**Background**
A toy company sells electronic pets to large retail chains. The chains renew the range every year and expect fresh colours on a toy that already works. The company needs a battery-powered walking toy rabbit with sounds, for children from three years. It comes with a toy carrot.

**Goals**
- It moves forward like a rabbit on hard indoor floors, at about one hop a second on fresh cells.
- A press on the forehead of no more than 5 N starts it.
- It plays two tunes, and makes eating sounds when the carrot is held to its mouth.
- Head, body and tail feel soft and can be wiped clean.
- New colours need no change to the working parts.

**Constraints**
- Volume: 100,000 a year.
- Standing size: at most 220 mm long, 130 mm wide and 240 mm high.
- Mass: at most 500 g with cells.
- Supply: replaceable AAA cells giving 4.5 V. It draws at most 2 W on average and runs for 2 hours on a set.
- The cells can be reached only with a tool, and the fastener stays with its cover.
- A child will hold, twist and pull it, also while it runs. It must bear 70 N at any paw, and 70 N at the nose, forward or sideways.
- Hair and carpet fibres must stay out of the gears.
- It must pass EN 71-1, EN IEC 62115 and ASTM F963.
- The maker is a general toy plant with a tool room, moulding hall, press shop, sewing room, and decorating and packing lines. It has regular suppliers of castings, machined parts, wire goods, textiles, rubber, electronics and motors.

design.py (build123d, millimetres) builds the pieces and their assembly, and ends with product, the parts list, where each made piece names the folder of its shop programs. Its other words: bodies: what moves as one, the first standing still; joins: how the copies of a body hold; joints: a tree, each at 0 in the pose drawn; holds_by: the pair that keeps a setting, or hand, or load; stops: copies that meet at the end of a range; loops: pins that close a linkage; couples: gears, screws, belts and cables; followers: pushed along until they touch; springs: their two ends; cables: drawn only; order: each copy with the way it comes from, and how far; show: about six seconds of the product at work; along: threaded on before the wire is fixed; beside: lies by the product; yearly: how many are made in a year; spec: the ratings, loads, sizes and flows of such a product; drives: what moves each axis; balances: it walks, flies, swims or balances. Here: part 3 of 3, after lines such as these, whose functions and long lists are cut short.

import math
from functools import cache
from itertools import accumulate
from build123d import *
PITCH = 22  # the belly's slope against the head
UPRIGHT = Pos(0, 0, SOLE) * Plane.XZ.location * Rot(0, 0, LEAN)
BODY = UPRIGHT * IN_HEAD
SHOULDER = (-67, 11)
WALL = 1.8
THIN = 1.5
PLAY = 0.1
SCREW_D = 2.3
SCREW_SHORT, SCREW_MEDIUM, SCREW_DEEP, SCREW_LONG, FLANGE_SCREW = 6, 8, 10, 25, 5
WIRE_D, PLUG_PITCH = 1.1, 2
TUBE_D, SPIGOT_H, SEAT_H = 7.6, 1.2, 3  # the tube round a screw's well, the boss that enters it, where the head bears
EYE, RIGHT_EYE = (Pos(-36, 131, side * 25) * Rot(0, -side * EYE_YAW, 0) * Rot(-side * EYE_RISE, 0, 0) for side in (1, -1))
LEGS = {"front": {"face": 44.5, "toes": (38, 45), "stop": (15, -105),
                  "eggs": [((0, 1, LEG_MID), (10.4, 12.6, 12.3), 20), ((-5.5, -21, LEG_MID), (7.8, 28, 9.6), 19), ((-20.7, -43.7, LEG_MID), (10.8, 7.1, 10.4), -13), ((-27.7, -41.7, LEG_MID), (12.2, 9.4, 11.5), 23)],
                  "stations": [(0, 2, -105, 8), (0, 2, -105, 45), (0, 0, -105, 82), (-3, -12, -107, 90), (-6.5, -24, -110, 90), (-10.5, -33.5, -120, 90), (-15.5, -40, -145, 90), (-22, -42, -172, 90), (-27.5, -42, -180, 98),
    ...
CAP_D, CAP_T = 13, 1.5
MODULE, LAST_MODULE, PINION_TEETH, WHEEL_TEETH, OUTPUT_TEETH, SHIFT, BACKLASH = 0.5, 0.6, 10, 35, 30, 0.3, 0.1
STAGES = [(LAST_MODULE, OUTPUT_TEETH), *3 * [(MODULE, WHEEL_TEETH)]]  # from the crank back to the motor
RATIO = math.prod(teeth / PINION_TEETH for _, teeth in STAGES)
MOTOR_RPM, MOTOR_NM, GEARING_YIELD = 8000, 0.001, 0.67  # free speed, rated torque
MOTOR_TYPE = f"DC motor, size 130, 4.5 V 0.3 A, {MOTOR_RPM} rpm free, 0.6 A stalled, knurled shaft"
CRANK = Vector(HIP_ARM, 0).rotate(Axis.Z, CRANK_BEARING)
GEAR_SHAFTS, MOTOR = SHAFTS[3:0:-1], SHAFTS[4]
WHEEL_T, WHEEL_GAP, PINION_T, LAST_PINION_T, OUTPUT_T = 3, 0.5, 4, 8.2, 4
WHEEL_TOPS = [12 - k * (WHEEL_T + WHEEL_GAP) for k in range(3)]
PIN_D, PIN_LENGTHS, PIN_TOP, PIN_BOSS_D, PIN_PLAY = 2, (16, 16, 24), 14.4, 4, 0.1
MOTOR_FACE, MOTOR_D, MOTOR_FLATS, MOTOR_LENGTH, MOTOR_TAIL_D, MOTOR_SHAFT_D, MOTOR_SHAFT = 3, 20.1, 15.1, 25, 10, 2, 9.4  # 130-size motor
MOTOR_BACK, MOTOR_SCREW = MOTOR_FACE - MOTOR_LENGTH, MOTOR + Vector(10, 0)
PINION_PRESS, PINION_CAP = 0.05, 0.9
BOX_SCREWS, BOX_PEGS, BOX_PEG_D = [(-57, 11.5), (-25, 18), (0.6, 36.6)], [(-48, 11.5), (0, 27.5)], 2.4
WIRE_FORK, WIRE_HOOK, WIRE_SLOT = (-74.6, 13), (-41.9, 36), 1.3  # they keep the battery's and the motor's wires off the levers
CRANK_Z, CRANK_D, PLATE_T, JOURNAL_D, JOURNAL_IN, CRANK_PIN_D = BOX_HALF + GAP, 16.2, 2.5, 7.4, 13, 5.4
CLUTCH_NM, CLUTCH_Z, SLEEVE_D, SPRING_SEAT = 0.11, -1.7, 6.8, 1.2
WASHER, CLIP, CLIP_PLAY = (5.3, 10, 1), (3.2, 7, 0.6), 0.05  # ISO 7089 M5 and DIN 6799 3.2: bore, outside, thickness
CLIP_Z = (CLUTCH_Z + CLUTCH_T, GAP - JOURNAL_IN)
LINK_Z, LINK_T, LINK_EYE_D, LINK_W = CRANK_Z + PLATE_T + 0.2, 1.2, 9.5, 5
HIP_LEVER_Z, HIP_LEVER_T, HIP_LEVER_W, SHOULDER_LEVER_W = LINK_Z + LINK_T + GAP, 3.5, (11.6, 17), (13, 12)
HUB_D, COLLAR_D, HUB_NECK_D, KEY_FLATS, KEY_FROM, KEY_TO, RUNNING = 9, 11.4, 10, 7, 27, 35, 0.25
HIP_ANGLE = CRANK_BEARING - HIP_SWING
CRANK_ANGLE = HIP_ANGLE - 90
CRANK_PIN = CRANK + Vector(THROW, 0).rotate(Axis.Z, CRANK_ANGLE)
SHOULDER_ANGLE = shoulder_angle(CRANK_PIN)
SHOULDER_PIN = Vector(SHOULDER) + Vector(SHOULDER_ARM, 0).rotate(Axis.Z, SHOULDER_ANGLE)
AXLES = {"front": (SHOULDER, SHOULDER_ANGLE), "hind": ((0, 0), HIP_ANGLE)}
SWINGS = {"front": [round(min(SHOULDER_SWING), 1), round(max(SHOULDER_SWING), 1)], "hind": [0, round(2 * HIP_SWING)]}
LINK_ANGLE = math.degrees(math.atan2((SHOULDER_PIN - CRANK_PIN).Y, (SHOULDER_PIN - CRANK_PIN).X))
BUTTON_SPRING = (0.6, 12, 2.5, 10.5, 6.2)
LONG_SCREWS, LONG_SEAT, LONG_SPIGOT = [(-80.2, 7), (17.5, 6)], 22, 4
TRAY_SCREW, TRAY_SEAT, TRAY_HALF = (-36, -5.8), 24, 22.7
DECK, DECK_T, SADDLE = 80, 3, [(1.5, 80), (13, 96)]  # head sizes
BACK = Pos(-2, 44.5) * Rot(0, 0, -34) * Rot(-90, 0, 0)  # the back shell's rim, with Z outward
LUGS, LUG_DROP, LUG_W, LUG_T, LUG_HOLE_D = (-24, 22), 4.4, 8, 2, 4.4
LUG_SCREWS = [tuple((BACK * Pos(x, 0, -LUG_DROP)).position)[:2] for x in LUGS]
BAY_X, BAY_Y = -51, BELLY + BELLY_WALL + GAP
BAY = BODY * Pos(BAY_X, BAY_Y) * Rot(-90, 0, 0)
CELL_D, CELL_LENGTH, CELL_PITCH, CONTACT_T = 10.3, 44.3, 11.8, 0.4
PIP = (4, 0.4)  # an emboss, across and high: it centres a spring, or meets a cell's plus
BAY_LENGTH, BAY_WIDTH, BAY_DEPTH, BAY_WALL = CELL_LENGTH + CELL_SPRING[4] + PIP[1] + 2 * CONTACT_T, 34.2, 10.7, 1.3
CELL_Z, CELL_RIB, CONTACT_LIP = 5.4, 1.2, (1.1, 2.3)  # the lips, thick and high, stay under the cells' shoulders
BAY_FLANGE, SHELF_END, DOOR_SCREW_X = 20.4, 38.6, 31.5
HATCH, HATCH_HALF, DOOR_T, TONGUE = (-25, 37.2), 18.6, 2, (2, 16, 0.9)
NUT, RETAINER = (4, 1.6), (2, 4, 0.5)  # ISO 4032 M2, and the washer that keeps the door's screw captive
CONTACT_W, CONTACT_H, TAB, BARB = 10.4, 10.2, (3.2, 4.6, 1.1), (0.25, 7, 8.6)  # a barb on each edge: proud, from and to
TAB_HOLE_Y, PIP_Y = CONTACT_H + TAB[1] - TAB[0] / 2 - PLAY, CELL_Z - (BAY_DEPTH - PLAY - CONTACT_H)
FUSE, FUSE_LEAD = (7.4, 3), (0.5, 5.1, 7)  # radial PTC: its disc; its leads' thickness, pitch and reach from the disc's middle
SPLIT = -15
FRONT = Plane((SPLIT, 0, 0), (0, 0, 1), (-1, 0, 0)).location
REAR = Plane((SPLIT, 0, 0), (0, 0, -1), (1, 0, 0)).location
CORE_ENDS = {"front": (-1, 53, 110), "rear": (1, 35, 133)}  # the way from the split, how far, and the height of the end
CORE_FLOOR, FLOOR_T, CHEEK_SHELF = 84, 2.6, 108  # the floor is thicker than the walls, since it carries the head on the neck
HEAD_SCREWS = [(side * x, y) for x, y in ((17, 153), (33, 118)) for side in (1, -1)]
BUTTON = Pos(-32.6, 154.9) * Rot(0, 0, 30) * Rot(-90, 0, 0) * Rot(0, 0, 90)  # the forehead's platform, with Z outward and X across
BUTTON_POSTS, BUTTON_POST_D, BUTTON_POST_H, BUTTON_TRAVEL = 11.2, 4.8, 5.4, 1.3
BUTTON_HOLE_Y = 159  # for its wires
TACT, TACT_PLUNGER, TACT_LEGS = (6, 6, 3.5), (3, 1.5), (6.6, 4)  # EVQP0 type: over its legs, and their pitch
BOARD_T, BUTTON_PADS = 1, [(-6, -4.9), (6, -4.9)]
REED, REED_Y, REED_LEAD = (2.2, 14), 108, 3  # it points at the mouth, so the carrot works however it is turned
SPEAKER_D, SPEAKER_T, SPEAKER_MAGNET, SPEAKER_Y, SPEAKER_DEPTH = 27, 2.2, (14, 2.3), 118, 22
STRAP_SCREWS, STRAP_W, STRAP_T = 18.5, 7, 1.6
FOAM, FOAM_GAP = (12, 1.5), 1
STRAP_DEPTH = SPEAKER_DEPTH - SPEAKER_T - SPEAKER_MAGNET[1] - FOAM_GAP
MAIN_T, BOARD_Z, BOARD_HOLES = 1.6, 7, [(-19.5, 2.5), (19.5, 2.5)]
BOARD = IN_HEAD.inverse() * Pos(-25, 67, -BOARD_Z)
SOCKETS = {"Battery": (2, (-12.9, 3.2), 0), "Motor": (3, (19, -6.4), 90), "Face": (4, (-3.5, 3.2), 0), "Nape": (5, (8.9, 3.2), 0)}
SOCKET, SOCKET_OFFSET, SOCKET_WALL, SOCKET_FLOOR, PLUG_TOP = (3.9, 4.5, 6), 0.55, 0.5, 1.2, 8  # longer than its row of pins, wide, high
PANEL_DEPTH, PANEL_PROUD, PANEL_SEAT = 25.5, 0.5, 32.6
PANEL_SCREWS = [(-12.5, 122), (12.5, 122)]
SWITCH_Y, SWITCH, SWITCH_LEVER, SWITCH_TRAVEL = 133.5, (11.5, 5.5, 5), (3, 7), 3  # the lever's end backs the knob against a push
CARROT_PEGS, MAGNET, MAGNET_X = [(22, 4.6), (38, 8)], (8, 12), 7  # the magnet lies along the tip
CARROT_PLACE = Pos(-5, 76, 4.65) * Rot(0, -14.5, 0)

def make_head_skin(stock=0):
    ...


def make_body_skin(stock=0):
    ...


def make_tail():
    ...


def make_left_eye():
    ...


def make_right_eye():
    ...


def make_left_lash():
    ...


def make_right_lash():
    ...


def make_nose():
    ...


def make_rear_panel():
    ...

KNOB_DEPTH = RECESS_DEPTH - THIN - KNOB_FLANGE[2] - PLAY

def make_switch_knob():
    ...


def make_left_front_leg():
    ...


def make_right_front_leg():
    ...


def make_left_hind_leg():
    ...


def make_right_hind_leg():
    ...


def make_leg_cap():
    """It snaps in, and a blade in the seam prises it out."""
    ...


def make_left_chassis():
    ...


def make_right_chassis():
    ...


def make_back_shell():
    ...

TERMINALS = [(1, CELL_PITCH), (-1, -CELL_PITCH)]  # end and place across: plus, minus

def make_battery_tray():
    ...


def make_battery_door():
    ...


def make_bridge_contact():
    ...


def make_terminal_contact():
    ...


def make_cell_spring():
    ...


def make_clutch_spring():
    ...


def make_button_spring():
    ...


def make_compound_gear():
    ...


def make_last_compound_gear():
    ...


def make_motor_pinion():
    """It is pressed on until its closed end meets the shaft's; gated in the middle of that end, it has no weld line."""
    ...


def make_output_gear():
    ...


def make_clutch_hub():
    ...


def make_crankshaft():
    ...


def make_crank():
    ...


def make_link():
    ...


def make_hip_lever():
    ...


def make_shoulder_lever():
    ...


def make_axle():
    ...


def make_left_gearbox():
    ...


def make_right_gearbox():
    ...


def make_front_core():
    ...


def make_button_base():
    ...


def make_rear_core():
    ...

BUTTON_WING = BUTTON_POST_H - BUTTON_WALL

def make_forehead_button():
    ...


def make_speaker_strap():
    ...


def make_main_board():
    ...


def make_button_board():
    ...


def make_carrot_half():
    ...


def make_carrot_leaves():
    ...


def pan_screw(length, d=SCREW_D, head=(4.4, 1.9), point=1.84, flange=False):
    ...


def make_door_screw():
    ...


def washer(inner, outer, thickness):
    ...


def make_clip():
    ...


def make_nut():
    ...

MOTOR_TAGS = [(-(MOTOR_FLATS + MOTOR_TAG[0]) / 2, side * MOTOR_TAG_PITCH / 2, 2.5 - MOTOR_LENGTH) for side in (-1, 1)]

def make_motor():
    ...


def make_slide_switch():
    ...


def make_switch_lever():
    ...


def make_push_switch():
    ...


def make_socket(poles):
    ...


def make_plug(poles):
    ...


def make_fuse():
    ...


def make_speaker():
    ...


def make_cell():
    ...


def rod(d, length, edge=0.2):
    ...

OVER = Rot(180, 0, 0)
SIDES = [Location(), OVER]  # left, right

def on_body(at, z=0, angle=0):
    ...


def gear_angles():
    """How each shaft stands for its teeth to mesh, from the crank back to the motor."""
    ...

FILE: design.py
def on_contact(way, y):
    return BAY * Plane((way * BAY_LENGTH / 2, y, BAY_DEPTH - PLAY - CONTACT_H), (0, -way, 0), (-way, 0, 0)).location


GEAR_ANGLES = gear_angles()
CRANKSHAFT_AT = on_body(CRANK, 0, CRANK_ANGLE)
CLUTCH_AT = CRANKSHAFT_AT * Pos(0, 0, CLUTCH_Z) * OVER
LEG_AT = {name: on_body(at, 0, PITCH) for name, (at, _) in AXLES.items()}
CELLS = [(1, CELL_PITCH), (-1, 0), (1, -CELL_PITCH)]  # the way its plus points, and its place across
BRIDGES = [(-1, CELL_PITCH / 2), (1, -CELL_PITCH / 2)]
IN_FRONT, IN_REAR, ON_BUTTON = UPRIGHT * FRONT, UPRIGHT * REAR, UPRIGHT * BUTTON
MAIN_BOARD_AT = BODY * BOARD
SOCKET_AT = {name: MAIN_BOARD_AT * Pos(*at, MAIN_T) * Rot(0, 0, turn) for name, (_, at, turn) in SOCKETS.items()}
TAB_Z = BAY_DEPTH - PLAY - CONTACT_H + TAB_HOLE_Y
FUSE_AT = BAY * Pos(BAY_LENGTH / 2 + 0.8 - FUSE_LEAD[2], CELL_PITCH - FUSE_LEAD[1] / 2, TAB_Z + (TAB[2] - FUSE_LEAD[0]) / 2)
SWITCH_AT = IN_REAR * Pos(0, SWITCH_Y, PANEL_DEPTH)
SWITCH_ON = SWITCH_AT * Pos(SWITCH_TRAVEL / 2, 0)
REED_AT = IN_FRONT * Pos(0, REED_Y, CORE_ENDS["front"][1] - THIN - REED_LEAD - REED[1])

if __name__ == "__main__":
    short_screw, screw, deep_screw, long_screw = (pan_screw(length) for length in (SCREW_SHORT, SCREW_MEDIUM, SCREW_DEEP, SCREW_LONG))
    flange_screw, clip = pan_screw(FLANGE_SCREW, flange=True), make_clip()
    cap, crank, link, hip_lever, shoulder_lever, axle, gear = make_leg_cap(), make_crank(), make_link(), make_hip_lever(), make_shoulder_lever(), make_axle(), make_compound_gear()
    cell, cell_spring, bridge, terminal, carrot_half, pin = make_cell(), make_cell_spring(), make_bridge_contact(), make_terminal_contact(), make_carrot_half(), rod(PIN_D, PIN_LENGTHS[0])
    assembly = Compound(children=[
        BODY * make_right_chassis(),  # Right chassis-1
        BODY * make_left_chassis(),  # Left chassis-1
        BODY * BACK * make_back_shell(),  # Back shell-1
        *[on_body(at, LONG_SEAT) * long_screw for at in LONG_SCREWS],  # Chassis screw
        *[on_body(at, LUG_T / 2 + WALL) * deep_screw for at in LUG_SCREWS],  # Back screw
        BODY * make_body_skin(),  # Body skin-1
        BODY * BACK * make_tail(),  # Tail-1

        BODY * make_right_gearbox(),  # Right gearbox-1
        BODY * make_left_gearbox(),  # Left gearbox-1
        *[on_body(at, SEAT_H) * deep_screw for at in BOX_SCREWS],  # Gearbox screw
        on_body(MOTOR, MOTOR_FACE) * make_motor(),  # Motor-1
        on_body(MOTOR, MOTOR_FACE - MOTOR_LENGTH + PLAY) * rod(MOTOR_SHAFT_D, MOTOR_LENGTH + MOTOR_SHAFT - PLAY),  # Motor shaft-1
        on_body(MOTOR_SCREW, MOTOR_BACK) * OVER * flange_screw,  # Motor screw-1
        on_body(MOTOR, MOTOR_FACE + MOTOR_SHAFT + PINION_CAP, GEAR_ANGLES[4]) * make_motor_pinion(),  # Motor pinion-1
        *[on_body(at, PIN_TOP - PIN_LENGTHS[0]) * pin for at in GEAR_SHAFTS[:2]],  # Gear pin
        on_body(GEAR_SHAFTS[2], PIN_TOP - PIN_LENGTHS[2]) * rod(PIN_D, PIN_LENGTHS[2]),  # Long gear pin-1
        *[on_body(GEAR_SHAFTS[k], WHEEL_TOPS[k], GEAR_ANGLES[3 - k]) * gear for k in (0, 1)],  # Compound gear
        on_body(GEAR_SHAFTS[2], WHEEL_TOPS[2], GEAR_ANGLES[1]) * make_last_compound_gear(),  # Last compound gear-1
        CLUTCH_AT * make_output_gear(),  # Output gear-1
        CLUTCH_AT * make_clutch_hub(),  # Clutch hub-1
        CLUTCH_AT * Pos(0, 0, OUTPUT_T - SPRING_SEAT) * make_clutch_spring(),  # Clutch spring-1
        CRANKSHAFT_AT * Pos(0, 0, CLIP_Z[1] + CLIP[2]) * washer(*WASHER),  # Clutch washer-1
        *[CRANKSHAFT_AT * Pos(0, 0, z) * clip for z in CLIP_Z],  # Clip
        CRANKSHAFT_AT * make_crankshaft(),  # Crankshaft-1
        *[CRANKSHAFT_AT * side * Pos(0, 0, CRANK_Z) * crank for side in SIDES],  # Crank
        *[on_body(at) * axle for at, _ in AXLES.values()],  # Axle
        *[on_body((0, 0), 0, HIP_ANGLE) * side * hip_lever for side in SIDES],  # Hip lever
        *[on_body(SHOULDER, 0, SHOULDER_ANGLE) * side * shoulder_lever for side in SIDES],  # Shoulder lever
        *[on_body(CRANK_PIN, 0, LINK_ANGLE) * side * Pos(0, 0, LINK_Z) * link for side in SIDES],  # Link
        *[on_body(SHOULDER_PIN) * side * Pos(0, 0, LINK_Z + LINK_T + 0.2) * flange_screw for side in SIDES],  # Link screw

        LEG_AT["front"] * make_left_front_leg(),  # Left front leg-1
        LEG_AT["front"] * make_right_front_leg(),  # Right front leg-1
        LEG_AT["hind"] * make_left_hind_leg(),  # Left hind leg-1
        LEG_AT["hind"] * make_right_hind_leg(),  # Right hind leg-1
        *[at * side * Pos(0, 0, KEY_TO + WALL) * deep_screw for at in LEG_AT.values() for side in SIDES],  # Leg screw
        *[on_body(at, 0, angle) * side * Pos(0, 0, LEGS[name]["face"] - CAP_T) * cap for name, (at, angle) in AXLES.items() for side in SIDES],  # Leg cap

        BAY * make_battery_tray(),  # Battery tray-1
        *[on_body(TRAY_SCREW) * side * Pos(0, 0, TRAY_SEAT) * short_screw for side in SIDES],  # Tray screw
        *[on_contact(*at) * terminal for at in TERMINALS],  # Terminal contact
        *[on_contact(*at) * bridge for at in BRIDGES],  # Bridge contact
        *[BAY * Plane((way * (CONTACT_T - BAY_LENGTH / 2), y, CELL_Z), z_dir=(way, 0, 0)).location * cell_spring for way, y in CELLS],  # Cell spring
        *[BAY * Plane((way * (BAY_LENGTH / 2 - CONTACT_T - PIP[1] - CELL_LENGTH), y, CELL_Z), z_dir=(way, 0, 0)).location * cell for way, y in CELLS],  # Cell
        FUSE_AT * make_fuse(),  # Fuse-1
        BAY * make_battery_door(),  # Battery door-1
        BAY * Pos(DOOR_SCREW_X, 0, BAY_WALL) * make_nut(),  # Door nut-1
        BAY * Pos(DOOR_SCREW_X, 0) * washer(*RETAINER),  # Screw retainer-1
        BAY * Pos(DOOR_SCREW_X, 0, PLAY / 2 - DOOR_T) * OVER * make_door_screw(),  # Door screw-1

        MAIN_BOARD_AT * make_main_board(),  # Main board-1
        *[MAIN_BOARD_AT * Pos(*at, MAIN_T) * screw for at in BOARD_HOLES],  # Board screw
        SOCKET_AT["Battery"] * make_socket(SOCKETS["Battery"][0]),  # Battery socket-1
        SOCKET_AT["Battery"] * make_plug(SOCKETS["Battery"][0]),  # Battery plug-1
        SOCKET_AT["Motor"] * make_socket(SOCKETS["Motor"][0]),  # Motor socket-1
        SOCKET_AT["Motor"] * make_plug(SOCKETS["Motor"][0]),  # Motor plug-1
        SOCKET_AT["Face"] * make_socket(SOCKETS["Face"][0]),  # Face socket-1
        SOCKET_AT["Face"] * make_plug(SOCKETS["Face"][0]),  # Face plug-1
        SOCKET_AT["Nape"] * make_socket(SOCKETS["Nape"][0]),  # Nape socket-1
        SOCKET_AT["Nape"] * make_plug(SOCKETS["Nape"][0]),  # Nape plug-1

        IN_FRONT * make_front_core(),  # Front core-1
        IN_REAR * make_rear_core(),  # Rear core-1
        *[IN_REAR * Pos(*at, SEAT_H) * deep_screw for at in HEAD_SCREWS],  # Head screw
        IN_REAR * Pos(0, SPEAKER_Y, SPEAKER_DEPTH) * make_speaker(),  # Speaker-1
        IN_REAR * Pos(0, SPEAKER_Y, STRAP_DEPTH) * make_speaker_strap(),  # Speaker strap-1
        IN_REAR * Pos(0, SPEAKER_Y, STRAP_DEPTH) * rod(*FOAM),  # Speaker pad-1
        *[IN_REAR * Pos(x, SPEAKER_Y, STRAP_DEPTH - STRAP_T) * OVER * screw for x in (STRAP_SCREWS, -STRAP_SCREWS)],  # Strap screw
        SWITCH_AT * make_slide_switch(),  # Slide switch-1
        SWITCH_ON * Pos(0, 0, SWITCH[2] - 2) * make_switch_lever(),  # Switch lever-1
        SWITCH_ON * Pos(0, 0, KNOB_DEPTH - PANEL_DEPTH) * make_switch_knob(),  # Switch knob-1
        REED_AT * rod(*REED, 0.6),  # Reed switch-1
        ON_BUTTON * make_button_base(),  # Button base-1
        ON_BUTTON * make_button_board(),  # Button board-1
        ON_BUTTON * Pos(0, 0, BOARD_T) * make_push_switch(),  # Push switch-1
        ON_BUTTON * Pos(0, 0, BOARD_T + 1 + BUTTON_TRAVEL) * rod(TACT_PLUNGER[0], TACT[2] + TACT_PLUNGER[1] - 1 - BUTTON_TRAVEL),  # Switch plunger-1
        ON_BUTTON * Pos(0, 0, BOARD_T) * make_button_spring(),  # Button spring-1
        ON_BUTTON * make_forehead_button(),  # Forehead button-1
        *[ON_BUTTON * Pos(x, 0, BUTTON_POST_H) * flange_screw for x in (BUTTON_POSTS, -BUTTON_POSTS)],  # Button screw

        UPRIGHT * make_head_skin(),  # Head skin-1
        UPRIGHT * EYE * make_left_eye(),  # Left eye-1
        UPRIGHT * RIGHT_EYE * make_right_eye(),  # Right eye-1
        UPRIGHT * EYE * make_left_lash(),  # Left lash-1
        UPRIGHT * RIGHT_EYE * make_right_lash(),  # Right lash-1
        UPRIGHT * make_nose(),  # Nose-1
        IN_REAR * make_rear_panel(),  # Rear panel-1
        *[IN_REAR * Pos(*at, PANEL_SEAT) * screw for at in PANEL_SCREWS],  # Panel screw

        *[CARROT_PLACE * side * carrot_half for side in SIDES],  # Carrot half
        CARROT_PLACE * make_carrot_leaves(),  # Carrot leaves-1
        CARROT_PLACE * Pos(MAGNET_X, 0) * Rot(0, 90, 0) * rod(*MAGNET),  # Magnet-1
    ])


# ---------------------------------------------------------------- product

def spot(place, *point):
    return [round(v, 3) for v in (place * Pos(*point)).position]


def toward(place, *vector):
    return [round(v, 4) for v in (place * Pos(*vector)).position - place.position]


def copies(name, count):
    return [f"{name}-{k + 1}" for k in range(count)]


def made(material, finish, *names):
    return {name: {"folder": name.lower().replace(" ", "_"), "material": material, "finish": finish} for name in names}


def bought(what, *names, **words):
    return {name: {"bought": what, **words} for name in names}


def put(way, travel, *names):
    return {"put": list(names), "from": way, "travel": travel}


def hinge(name, on, at, z=0, **words):
    return {"name": name, "type": "hinge", "on": on, "moves": name, "at": spot(on_body(at, z)), "axis": LEFT, **words}


def lead(colour, *points):
    """A hook-up wire through its points, running evenly from each to the next."""
    ways = [(Vector(points[min(k + 1, len(points) - 1)]) - Vector(p)).normalized() + (Vector(p) - Vector(points[max(k - 1, 0)])).normalized() if 0 < k < len(points) - 1
            else Vector(points[min(k + 1, len(points) - 1)]) - Vector(points[max(k - 1, 0)]) for k, p in enumerate(points)]
    return {"d": WIRE_D, "finish": f"{colour} plastic", "through": [["body", p, [round(v, 3) for v in way.normalized()]] for p, way in zip(points, ways)]}


def from_plug(name, pin):
    """Straight out of the back of a plug on the main board."""
    return [spot(SOCKET_AT[name], (pin - (SOCKETS[name][0] + 1) / 2) * PLUG_PITCH, 0, z) for z in (PLUG_TOP, PLUG_TOP + 1.5)]


def up_the_neck(name, pin):
    """Each wire has its own place in the neck."""
    x = SPLIT + {"Face": -8, "Nape": -2}[name] + 1.3 * pin
    over = [spot(UPRIGHT, x - 5, DECK - 11 - 0.4 * pin, 6.5 + 0.7 * (4 - pin))] if name == "Face" else []
    return from_plug(name, pin) + over + [spot(UPRIGHT, x, y, z) for y, z in ((DECK - 6, 5.5), (DECK, 3), (CORE_FLOOR + 8, 1))]


def through_fork(z):
    return [(WIRE_FORK[0], WIRE_FORK[1] + y, z) for y in (4.5, 1, -1)]


LEFT, RIGHT, UP = [0, -1, 0], [0, 1, 0], [0, 0, 1]
AHEAD, ASTERN, OVERHEAD = toward(UPRIGHT, -1, 0, 0), toward(UPRIGHT, 1, 0, 0), toward(UPRIGHT, 0, 1, 0)
BELOW, ABOVE, OFF_BUTTON = toward(BAY, 0, 0, -1), toward(BAY, 0, 0, 1), toward(ON_BUTTON, 0, 0, 1)
HANDS = [("left", "Left", 1, LEFT), ("right", "Right", 2, RIGHT)]
SKIN_PINK, PINK, WHITE = "#e89bd3 plastic", "#e58cc9 plastic", "#f2f0e8 plastic"
POLES = [(-1, "red"), (1, "black")]
TAB_Y = BAY_Y + TAB_Z
LINKAGE = ("Shoulder lever", "Link", "Link screw", "Hip lever")
CONTACTS = [("Bridge contact-1", "Cell spring-1"), ("Bridge contact-2", "Cell spring-2"), ("Terminal contact-2", "Cell spring-3")]

product = {
    "name": "Walking toy rabbit with sounds",
    "yearly": 100000,
    "pieces": {
        **made("TPE", SKIN_PINK, "Head skin", "Body skin", "Tail"),
        **made("ABS", PINK, "Left chassis", "Right chassis", "Back shell", "Left front leg", "Right front leg", "Left hind leg", "Right hind leg", "Leg cap", "Battery tray", "Battery door",
               "Front core", "Rear core", "Rear panel", "Button base", "Forehead button", "Speaker strap"),
        **made("ABS", "#1b2436 plastic", "Left eye", "Right eye"),
        **made("ABS", "black plastic", "Left lash", "Right lash", "Nose"),
        **made("ABS", WHITE, "Switch knob", "Left gearbox", "Right gearbox"),
        **made("acetal (POM)", WHITE, "Motor pinion", "Compound gear", "Last compound gear", "Output gear", "Clutch hub", "Crank", "Hip lever", "Shoulder lever"),
        **made("steel DC01", "zinc steel", "Link"),
        **made("free-cutting steel 11SMnPb30", "steel", "Crankshaft"),
        **made("cold-heading steel C10C", "steel", "Axle"),
        **made("stainless steel 304", "stainless steel", "Clutch spring", "Button spring"),
        **made("spring steel", "nickel", "Cell spring"),
        **made("steel DC01", "nickel", "Terminal contact", "Bridge contact"),
        **made("FR4", "green plastic", "Main board", "Button board"),
        **made("ABS", "#e8902a plastic", "Carrot half"),
        **made("TPE", "#7cc02c plastic", "Carrot leaves"),
        **bought(f"TAPPING {SCREW_D}x{SCREW_LONG}", "Chassis screw"),
        **bought(f"TAPPING {SCREW_D}x{SCREW_DEEP}", "Back screw", "Gearbox screw", "Leg screw", "Head screw"),
        **bought(f"TAPPING {SCREW_D}x{SCREW_MEDIUM}", "Strap screw", "Board screw", "Panel screw"),
        **bought(f"TAPPING {SCREW_D}x{SCREW_SHORT}", "Tray screw"),
        **bought(f"washer-head tapping screw {SCREW_D} x {FLANGE_SCREW}", "Link screw", "Button screw", "Motor screw", material="steel", finish="zinc steel", grams=0.5,
                 threads=[{"male": True, "d": SCREW_D, "pitch": -1, "from": [0, 0, 0], "to": [0, 0, -FLANGE_SCREW]}]),
        **bought("countersunk screw with cross recess, ISO 7046 M2 x 5", "Door screw", material="steel", finish="zinc steel", grams=0.15,
                 threads=[{"male": True, "d": 2, "pitch": 0.4, "from": [0, 0, -1.2], "to": [0, 0, -5]}]),
        **bought("ISO4032 M2", "Door nut"),
        **bought("nylon retaining washer for M2", "Screw retainer", material="PA6", finish="white plastic", grams=0.01),
        **bought("ISO7089 M5", "Clutch washer"),
        **bought(f"DIN6799 {CLIP[0]}", "Clip"),
        **bought(f"ISO2338 {PIN_D}x{PIN_LENGTHS[0]}", "Gear pin"),
        **bought(f"ISO2338 {PIN_D}x{PIN_LENGTHS[2]}", "Long gear pin"),
        **bought(f"self-adhesive foam pad {FOAM[0]} x {FOAM[1]}", "Speaker pad", material="foam", finish="black rubber", grams=0.02),
        **bought("CELL AAA", "Cell", grams=11.5),
        **bought(f"MAGNET {MAGNET[0]}x{MAGNET[1]}", "Magnet"),
        **bought(MOTOR_TYPE, "Motor", material="steel", finish="zinc steel", grams=17),
        **bought(MOTOR_TYPE, "Motor shaft", material="steel", finish="steel", grams=0.8),
        **bought("speaker 27 mm, 8 ohm 0.5 W", "Speaker", material="steel", finish="zinc steel", grams=5),
        **bought("slide switch 6 V 1 A", "Slide switch", material="steel", finish="zinc steel", grams=0.8),
        **bought("slide switch 6 V 1 A", "Switch lever", material="PA6", finish="black plastic", grams=0.1),
        **bought("soft-travel push switch 6 x 6, closes at 0.9 of 1.3 mm, 12 V 50 mA", "Push switch", material="PA6", finish="black plastic", grams=0.2),
        **bought("soft-travel push switch 6 x 6, closes at 0.9 of 1.3 mm, 12 V 50 mA", "Switch plunger", material="PA6", finish="grey plastic", grams=0.05),
        **bought("reed switch 14 mm, 10 to 15 AT, 10 W", "Reed switch", material="glass", finish="clear", grams=0.2),
        **bought("resettable PTC fuse, radial, 0.5 A hold, 1 A trip, 16 V", "Fuse", material="bakelite", finish="yellow plastic", grams=0.3),
        **{f"{name} {part}": {"bought": what.format(poles), "material": "PA6", "finish": WHITE, "grams": 0.1}
           for name, (poles, *_) in SOCKETS.items() for part, what in (("socket", "JST PH socket B{}B-PH-K, 2 A"), ("plug", "JST PH plug PHR-{}, 2 A"))},
    },
    "bodies": {
        "body": [],
        "crank": ["Crankshaft-1", *copies("Crank", 2), "Output gear-1", "Clutch hub-1", "Clutch spring-1", "Clutch washer-1", *copies("Clip", 2)],
        "rotor": ["Motor shaft-1", "Motor pinion-1"], "first gear": ["Compound gear-1"], "second gear": ["Compound gear-2"], "third gear": ["Last compound gear-1"],
        **{f"{side} shoulder": [f"Shoulder lever-{k}", f"Link screw-{k}", f"{hand} front leg-1", f"Leg screw-{k}", f"Leg cap-{k}"] + ["Axle-1"] * (side == "right") for side, hand, k, _ in HANDS},
        **{f"{side} hip": [f"Hip lever-{k}", f"{hand} hind leg-1", f"Leg screw-{k + 2}", f"Leg cap-{k + 2}"] + ["Axle-2"] * (side == "right") for side, hand, k, _ in HANDS},
        **{f"{side} link": [f"Link-{k}"] for side, _, k, _ in HANDS},
        "button": ["Forehead button-1"], "plunger": ["Switch plunger-1"],
        "switch": ["Switch lever-1", "Switch knob-1"],
    },
    "joins": [
        ["Motor pinion-1", "Motor shaft-1", "press"],
        *([name, "Crankshaft-1", "press"] for name in copies("Crank", 2)),
        ["Shoulder lever-2", "Axle-1", "press"], ["Hip lever-2", "Axle-2", "press"],
        *([f"Leg cap-{k + more}", f"{hand} {leg_name} leg-1", "snap"] for _, hand, k, _ in HANDS for more, leg_name in ((0, "front"), (2, "hind"))),
        *([f"{hand} eye-1", "Front core-1", "glue"] for _, hand, _, _ in HANDS),
        *([f"{hand} lash-1", f"{hand} eye-1", "glue"] for _, hand, _, _ in HANDS),
        ["Nose-1", "Front core-1", "glue"], ["Speaker pad-1", "Speaker strap-1", "glue"],
        # The skins are stretched over their cores and then bonded, the body's all along its hem; TPE is primed before it is glued.
        *(["Head skin-1", name, "glue"] for name in ("Front core-1", "Rear core-1")),
        *(["Body skin-1", name, "glue"] for name in ("Left chassis-1", "Right chassis-1", "Back shell-1")), ["Tail-1", "Back shell-1", "glue"],
        *([spring, plate, "solder"] for plate, spring in CONTACTS), ["Fuse-1", "Terminal contact-1", "solder"],
        *([name, "Battery tray-1", "press"] for name in (*copies("Terminal contact", 2), *copies("Bridge contact", 2))),
        *(join for name in SOCKETS for join in ([f"{name} socket-1", "Main board-1", "solder"], [f"{name} plug-1", f"{name} socket-1", "press"])),
        ["Slide switch-1", "Rear core-1", "glue"], ["Reed switch-1", "Front core-1", "glue"], ["Push switch-1", "Button board-1", "solder"],
        ["Button base-1", "Front core-1", "glue"], ["Button board-1", "Button base-1", "glue"],
        ["Switch knob-1", "Switch lever-1", "press"],  # only pushed on, since the panel traps its flange
        ["Carrot half-1", "Carrot half-2", "weld"], *([name, "Carrot half-2", "glue"] for name in ("Carrot leaves-1", "Magnet-1")),
    ],
    "joints": [
        hinge("crank", "body", CRANK), hinge("rotor", "body", MOTOR, MOTOR_FACE),
        *(hinge(name, "body", at, z) for name, at, z in zip(("first gear", "second gear", "third gear"), GEAR_SHAFTS, WHEEL_TOPS)),
        *(hinge(f"{side} hip", "body", (0, 0), -out[1] * HIP_LEVER_Z, range=SWINGS["hind"]) for side, _, _, out in HANDS),
        *(hinge(f"{side} shoulder", "body", SHOULDER, -out[1] * HIP_LEVER_Z, range=SWINGS["front"]) for side, _, _, out in HANDS),
        *(hinge(f"{side} link", "crank", CRANK_PIN, -out[1] * (LINK_Z + LINK_T / 2)) for side, _, _, out in HANDS),
        *({"name": name, "type": "slide", "on": "body", "moves": name, "at": spot(ON_BUTTON, 0, 0, BUTTON_WING), "axis": toward(ON_BUTTON, 0, 0, -1), "range": [0, BUTTON_TRAVEL]} for name in ("button", "plunger")),
        {"name": "switch", "type": "slide", "on": "body", "moves": "switch", "at": spot(SWITCH_ON, 0, 0, SWITCH[2]), "axis": toward(SWITCH_AT, -1, 0, 0), "range": [0, SWITCH_TRAVEL],
         "holds_by": ["Switch lever-1", "Slide switch-1"]},
    ],
    "stops": [
        {"joint": "button", "at": 0, "between": ["Forehead button-1", "Button screw-1"]}, {"joint": "button", "at": BUTTON_TRAVEL, "between": ["Forehead button-1", "Button board-1"]},
        *({"joint": "switch", "at": at, "between": ["Switch lever-1", "Slide switch-1"]} for at in (0, SWITCH_TRAVEL)),
    ],
    "loops": [
        *({"between": [f"{side} hip", "crank"], "type": "slot", "at": spot(on_body(CRANK_PIN, -out[1] * (HIP_LEVER_Z + PLATE_T / 2))), "axis": LEFT, "along": toward(on_body((0, 0), 0, HIP_ANGLE), 1, 0, 0)}
          for side, _, _, out in HANDS),
        *({"between": [f"{side} link", f"{side} shoulder"], "at": spot(on_body(SHOULDER_PIN, -out[1] * (LINK_Z + LINK_T / 2))), "axis": LEFT} for side, _, _, out in HANDS),
    ],
    "couples": [{"follows": follows, "drive": drive, "ratio": -teeth / PINION_TEETH, "between": between} for (_, teeth), (follows, drive, between) in zip(STAGES, (
        ("third gear", "crank", ["Last compound gear-1", "Output gear-1"]), ("second gear", "third gear", ["Compound gear-2", "Last compound gear-1"]),
        ("first gear", "second gear", ["Compound gear-1", "Compound gear-2"]), ("rotor", "first gear", ["Motor pinion-1", "Compound gear-1"])))],
    "followers": [{"joint": "plunger", "between": ["Switch plunger-1", "Forehead button-1"], "toward": -1}],
    "springs": [{"copy": "Button spring-1", "from": ["body", spot(ON_BUTTON, 0, 0, BOARD_T)], "to": ["button", spot(ON_BUTTON, 0, 0, BOARD_T + BUTTON_SPRING[4])]}],
    "drives": [{"joint": "crank", "by": ["Motor-1", "Motor shaft-1"], "rated": round(MOTOR_NM * RATIO * GEARING_YIELD, 3), "peak": CLUTCH_NM, "speed": round(MOTOR_RPM * 6 / RATIO), "brake": False}],
    "balances": True,
    # One rail: 4.5 V from three AAA cells, through the PTC fuse on the plus terminal, the battery plug, the polarity guard Q2 and, by the nape plug, the slide switch.
    # It gives 0.25 A on average while the rabbit hops and plays (motor 0.14, sound 0.11), and 0.95 A for an instant when the motor starts on a peak of sound.
    # Motor: MOSFET Q1 with flyback diode D1, by the motor plug, whose red wire goes to the tag that turns the crank clockwise. The clutch slips at 0.34 A;
    # if the gears jam, the controller U1 reads over 0.4 A on the shunt R3 and ends the run within half a second. The fuse is there for a short circuit.
    # Speaker: the push-pull output of the voice chip U2, which holds 96 s of sound, by the nape plug.
    # Forehead button and reed switch: inputs of U1, by the face plug. A press starts a timed run. The slide switch cuts everything; there is no stop button.
    "cables": [
        lead("red", *from_plug("Battery", 1), spot(UPRIGHT, -39.5, 65.5, 6.5), *(spot(BODY, *p) for p in (*through_fork(-3), (-74.4, 7.4, -5), (-71, 5.1, -6), (-60, 5, -4), (-38, 5, -3), (-30, 5.4, -3.6))),
             spot(FUSE_AT, FUSE_LEAD[2] - 0.8, -FUSE_LEAD[1] / 2, 0)),
        lead("black", *from_plug("Battery", 2), spot(UPRIGHT, -36.5, 66, 6.8), *(spot(BODY, *p) for p in (*through_fork(-1.2), (-75, 8.4, 3), (-75.3, 6.6, 8.5), (-75.4, TAB_Y, CELL_PITCH)))),
        *(lead(colour, *from_plug("Motor", pin), *(spot(on_body(WIRE_HOOK), x, y + pole * 0.6, z) for x, y, z in ((-5.5, -4 + pole, 7.3), (-1, -1, 4.5), (0, 0, 0), (0, 0, -12), (0, pole * 1.2, -16))),
               spot(on_body(MOTOR, MOTOR_FACE), *tag)) for pin, (pole, colour), tag in zip((1, 2), POLES, MOTOR_TAGS)),
        *(lead(colour, *up_the_neck("Nape", pin), *(spot(IN_REAR, -6 - pole * 1.5, SPEAKER_Y - 9, z) for z in (12, SPEAKER_DEPTH - SPEAKER_T))) for pin, (pole, colour) in zip((4, 5), POLES)),
        *(lead("red", *up_the_neck("Nape", pin), spot(IN_REAR, 1.5 - pole * 1.5, SPEAKER_Y + 6, 6), *(spot(SWITCH_AT, 1.5 - pole * 1.5, 0.7, z) for z in (-11, -2.5))) for pin, pole in ((1, -1), (2, 1))),
        *(lead("yellow", *up_the_neck("Face", pin), spot(UPRIGHT, SPLIT - 1, BUTTON_HOLE_Y - 14, -pole), spot(UPRIGHT, SPLIT - 1.5, BUTTON_HOLE_Y - 2.5, -pole), spot(UPRIGHT, SPLIT - 6.5, BUTTON_HOLE_Y, -pole * 0.7),
               spot(ON_BUTTON, pole * 2.5, -8.4, 1.4), spot(ON_BUTTON, *pad, BOARD_T + 0.5)) for pin, pole, pad in zip((3, 4), (-1, 1), BUTTON_PADS)),
        lead("blue", *up_the_neck("Face", 1), *(spot(REED_AT, *p) for p in ((0, -2, -11), (0, 0, -4), (0, 0, 0)))),
        lead("blue", *up_the_neck("Face", 2), *(spot(REED_AT, *p) for p in ((2, 4, -6), (0, 4.5, REED[1] - 1), (0, 2.2, REED[1] + 1.7), (0, 0, REED[1])))),
    ],

    # Each lead is crimped to its plug and soldered to its part on the bench; the plugs go in from the left, once everything lies in the right chassis half.
    "order": [
        {"group": "clutch", "steps": [
            {"put": ["Crankshaft-1"]}, put(toward(CRANKSHAFT_AT, -1, 0, 0), 8, "Clip-1"),
            *(put(RIGHT, 25, name) for name in ("Clutch hub-1", "Output gear-1", "Clutch spring-1", "Clutch washer-1")), put(toward(CRANKSHAFT_AT, -1, 0, 0), 10, "Clip-2")]},
        {"group": "drive", "steps": [
            {"put": ["Right gearbox-1"]}, put(RIGHT, 35, "Motor-1", "Motor shaft-1"), put(RIGHT, 10, "Motor screw-1"), put(LEFT, 10, "Motor pinion-1"),
            put(RIGHT, 15, "Crank-2"), put(LEFT, 45, "@clutch"), put(LEFT, 30, *copies("Gear pin", 2), "Long gear pin-1"), put(LEFT, 45, *copies("Axle", 2)),
            *(put(LEFT, 25, name) for name in ("Last compound gear-1", "Compound gear-2", "Compound gear-1")), put(LEFT, 30, "Left gearbox-1"),
            put(LEFT, 25, *copies("Gearbox screw", 3)), put(LEFT, 15, "Crank-1"), *(put(RIGHT, 20, f"{name}-2") for name in LINKAGE)]},
        *({"group": plate.lower(), "steps": [{"put": [plate]}, put(toward(BAY, way, 0, 0), 10, spring)]} for (plate, spring), (way, _) in zip(CONTACTS, CELLS)),
        {"group": "battery bay", "steps": [
            {"put": ["Battery tray-1"]}, put(BELOW, 20, "Terminal contact-1"), *(put(BELOW, 20, f"@{plate.lower()}") for plate, _ in CONTACTS), put(toward(BAY, -1, 0, 0), 10, "Fuse-1"), put(ABOVE, 15, "Door nut-1")]},
        {"group": "main board", "steps": [{"put": ["Main board-1"]}, put(LEFT, 10, *(f"{name} socket-1" for name in SOCKETS))]},
        {"group": "button board", "steps": [{"put": ["Button board-1"]}, put(OFF_BUTTON, 15, "Push switch-1", "Switch plunger-1")]},
        {"group": "face", "steps": [
            {"put": ["Front core-1"]}, put(ASTERN, 60, "Reed switch-1"),
            *(put(OFF_BUTTON, 15, name) for name in ("Button base-1", "@button board", "Button spring-1", "Forehead button-1")), put(OFF_BUTTON, 15, *copies("Button screw", 2))]},
        {"group": "head", "steps": [
            {"put": ["Rear core-1"]}, *(put(AHEAD, 30, name) for name in ("Speaker-1", "Speaker pad-1", "Speaker strap-1")), put(AHEAD, 30, *copies("Strap screw", 2)),
            put(ASTERN, 20, "Slide switch-1", "Switch lever-1"), put(AHEAD, 20, "@face"), put(ASTERN, 45, *copies("Head screw", 4))]},
        {"group": "carrot", "steps": [
            {"put": ["Carrot half-2"]}, *(put(toward(CARROT_PLACE, 0, 0, 1), 20, name) for name in ("Magnet-1", "Carrot leaves-1", "Carrot half-1"))]},
        {"put": ["Right chassis-1"]}, put(LEFT, 50, "@battery bay"), put(LEFT, 60, "@drive"), put(LEFT, 40, "@main board"), put(LEFT, 40, *copies("Board screw", 2)), put(LEFT, 60, "@head"),
        put(LEFT, 30, *(f"{name} plug-1" for name in SOCKETS)), *(put(LEFT, 20, f"{name}-1") for name in LINKAGE), put(LEFT, 45, "Back shell-1"), put(LEFT, 60, "Left chassis-1"),
        put(LEFT, 50, *copies("Chassis screw", 2), *copies("Back screw", 2), "Tray screw-1"), put(RIGHT, 20, "Tray screw-2"),
        put(OVERHEAD, 150, "Body skin-1"), put(OVERHEAD, 100, "Head skin-1"), put(AHEAD, 20, "Nose-1"),
        *(put(toward(UPRIGHT * eye, 0, 0, out), 20, f"{hand} {name}-1") for hand, eye, out in (("Left", EYE, 1), ("Right", RIGHT_EYE, -1)) for name in ("eye", "lash")),
        put(ASTERN, 20, "Switch knob-1"), put(ASTERN, 25, "Rear panel-1"), put(ASTERN, 20, *copies("Panel screw", 2)), put(toward(BODY * BACK, 0, 0, 1), 30, "Tail-1"),
        *(put(out, 30, *names) for _, hand, k, out in HANDS for names in ((f"{hand} front leg-1", f"{hand} hind leg-1"), (f"Leg screw-{k}", f"Leg screw-{k + 2}"), (f"Leg cap-{k}", f"Leg cap-{k + 2}"))),
        # The retainer is pushed onto the screw behind the door, and the three swing in as one, tongue first
        put(BELOW, 30, *copies("Cell", 3)), put(BELOW, 10, "Screw retainer-1"), {"put": ["Battery door-1"], "path": [toward(BAY, TONGUE[0] + PLAY, 0, 0), toward(BAY, 0, 0, -20)]}, put(BELOW, 15, "Door screw-1"),
        put(RIGHT, 30, "@carrot"),
    ],
    "show": [{"move": {"switch": SWITCH_TRAVEL}, "seconds": 0.3}, {"move": {"switch": 0}, "seconds": 0.3}, {"move": {"button": BUTTON_TRAVEL}, "seconds": 0.3}, {"move": {"button": 0}, "seconds": 0.3},
             {"move": {"crank": -1800}, "seconds": 5, "steady": True}],
    "beside": [*copies("Carrot half", 2), "Carrot leaves-1", "Magnet-1"],
    "spec": {"grams": 420, "volts": 4.5, "watts": 2, "run_hours": 2,
             "loads": [{"on": "Left front leg-1", "newtons": 70, "way": ASTERN, "at": spot(LEG_AT["front"], *LEGS["front"]["eggs"][3][0])},
                       {"on": "Left hind leg-1", "newtons": 70, "way": UP, "at": spot(LEG_AT["hind"], *LEGS["hind"]["eggs"][3][0])}, *({"on": "Nose-1", "newtons": 70, "way": way} for way in (AHEAD, RIGHT))]},
}
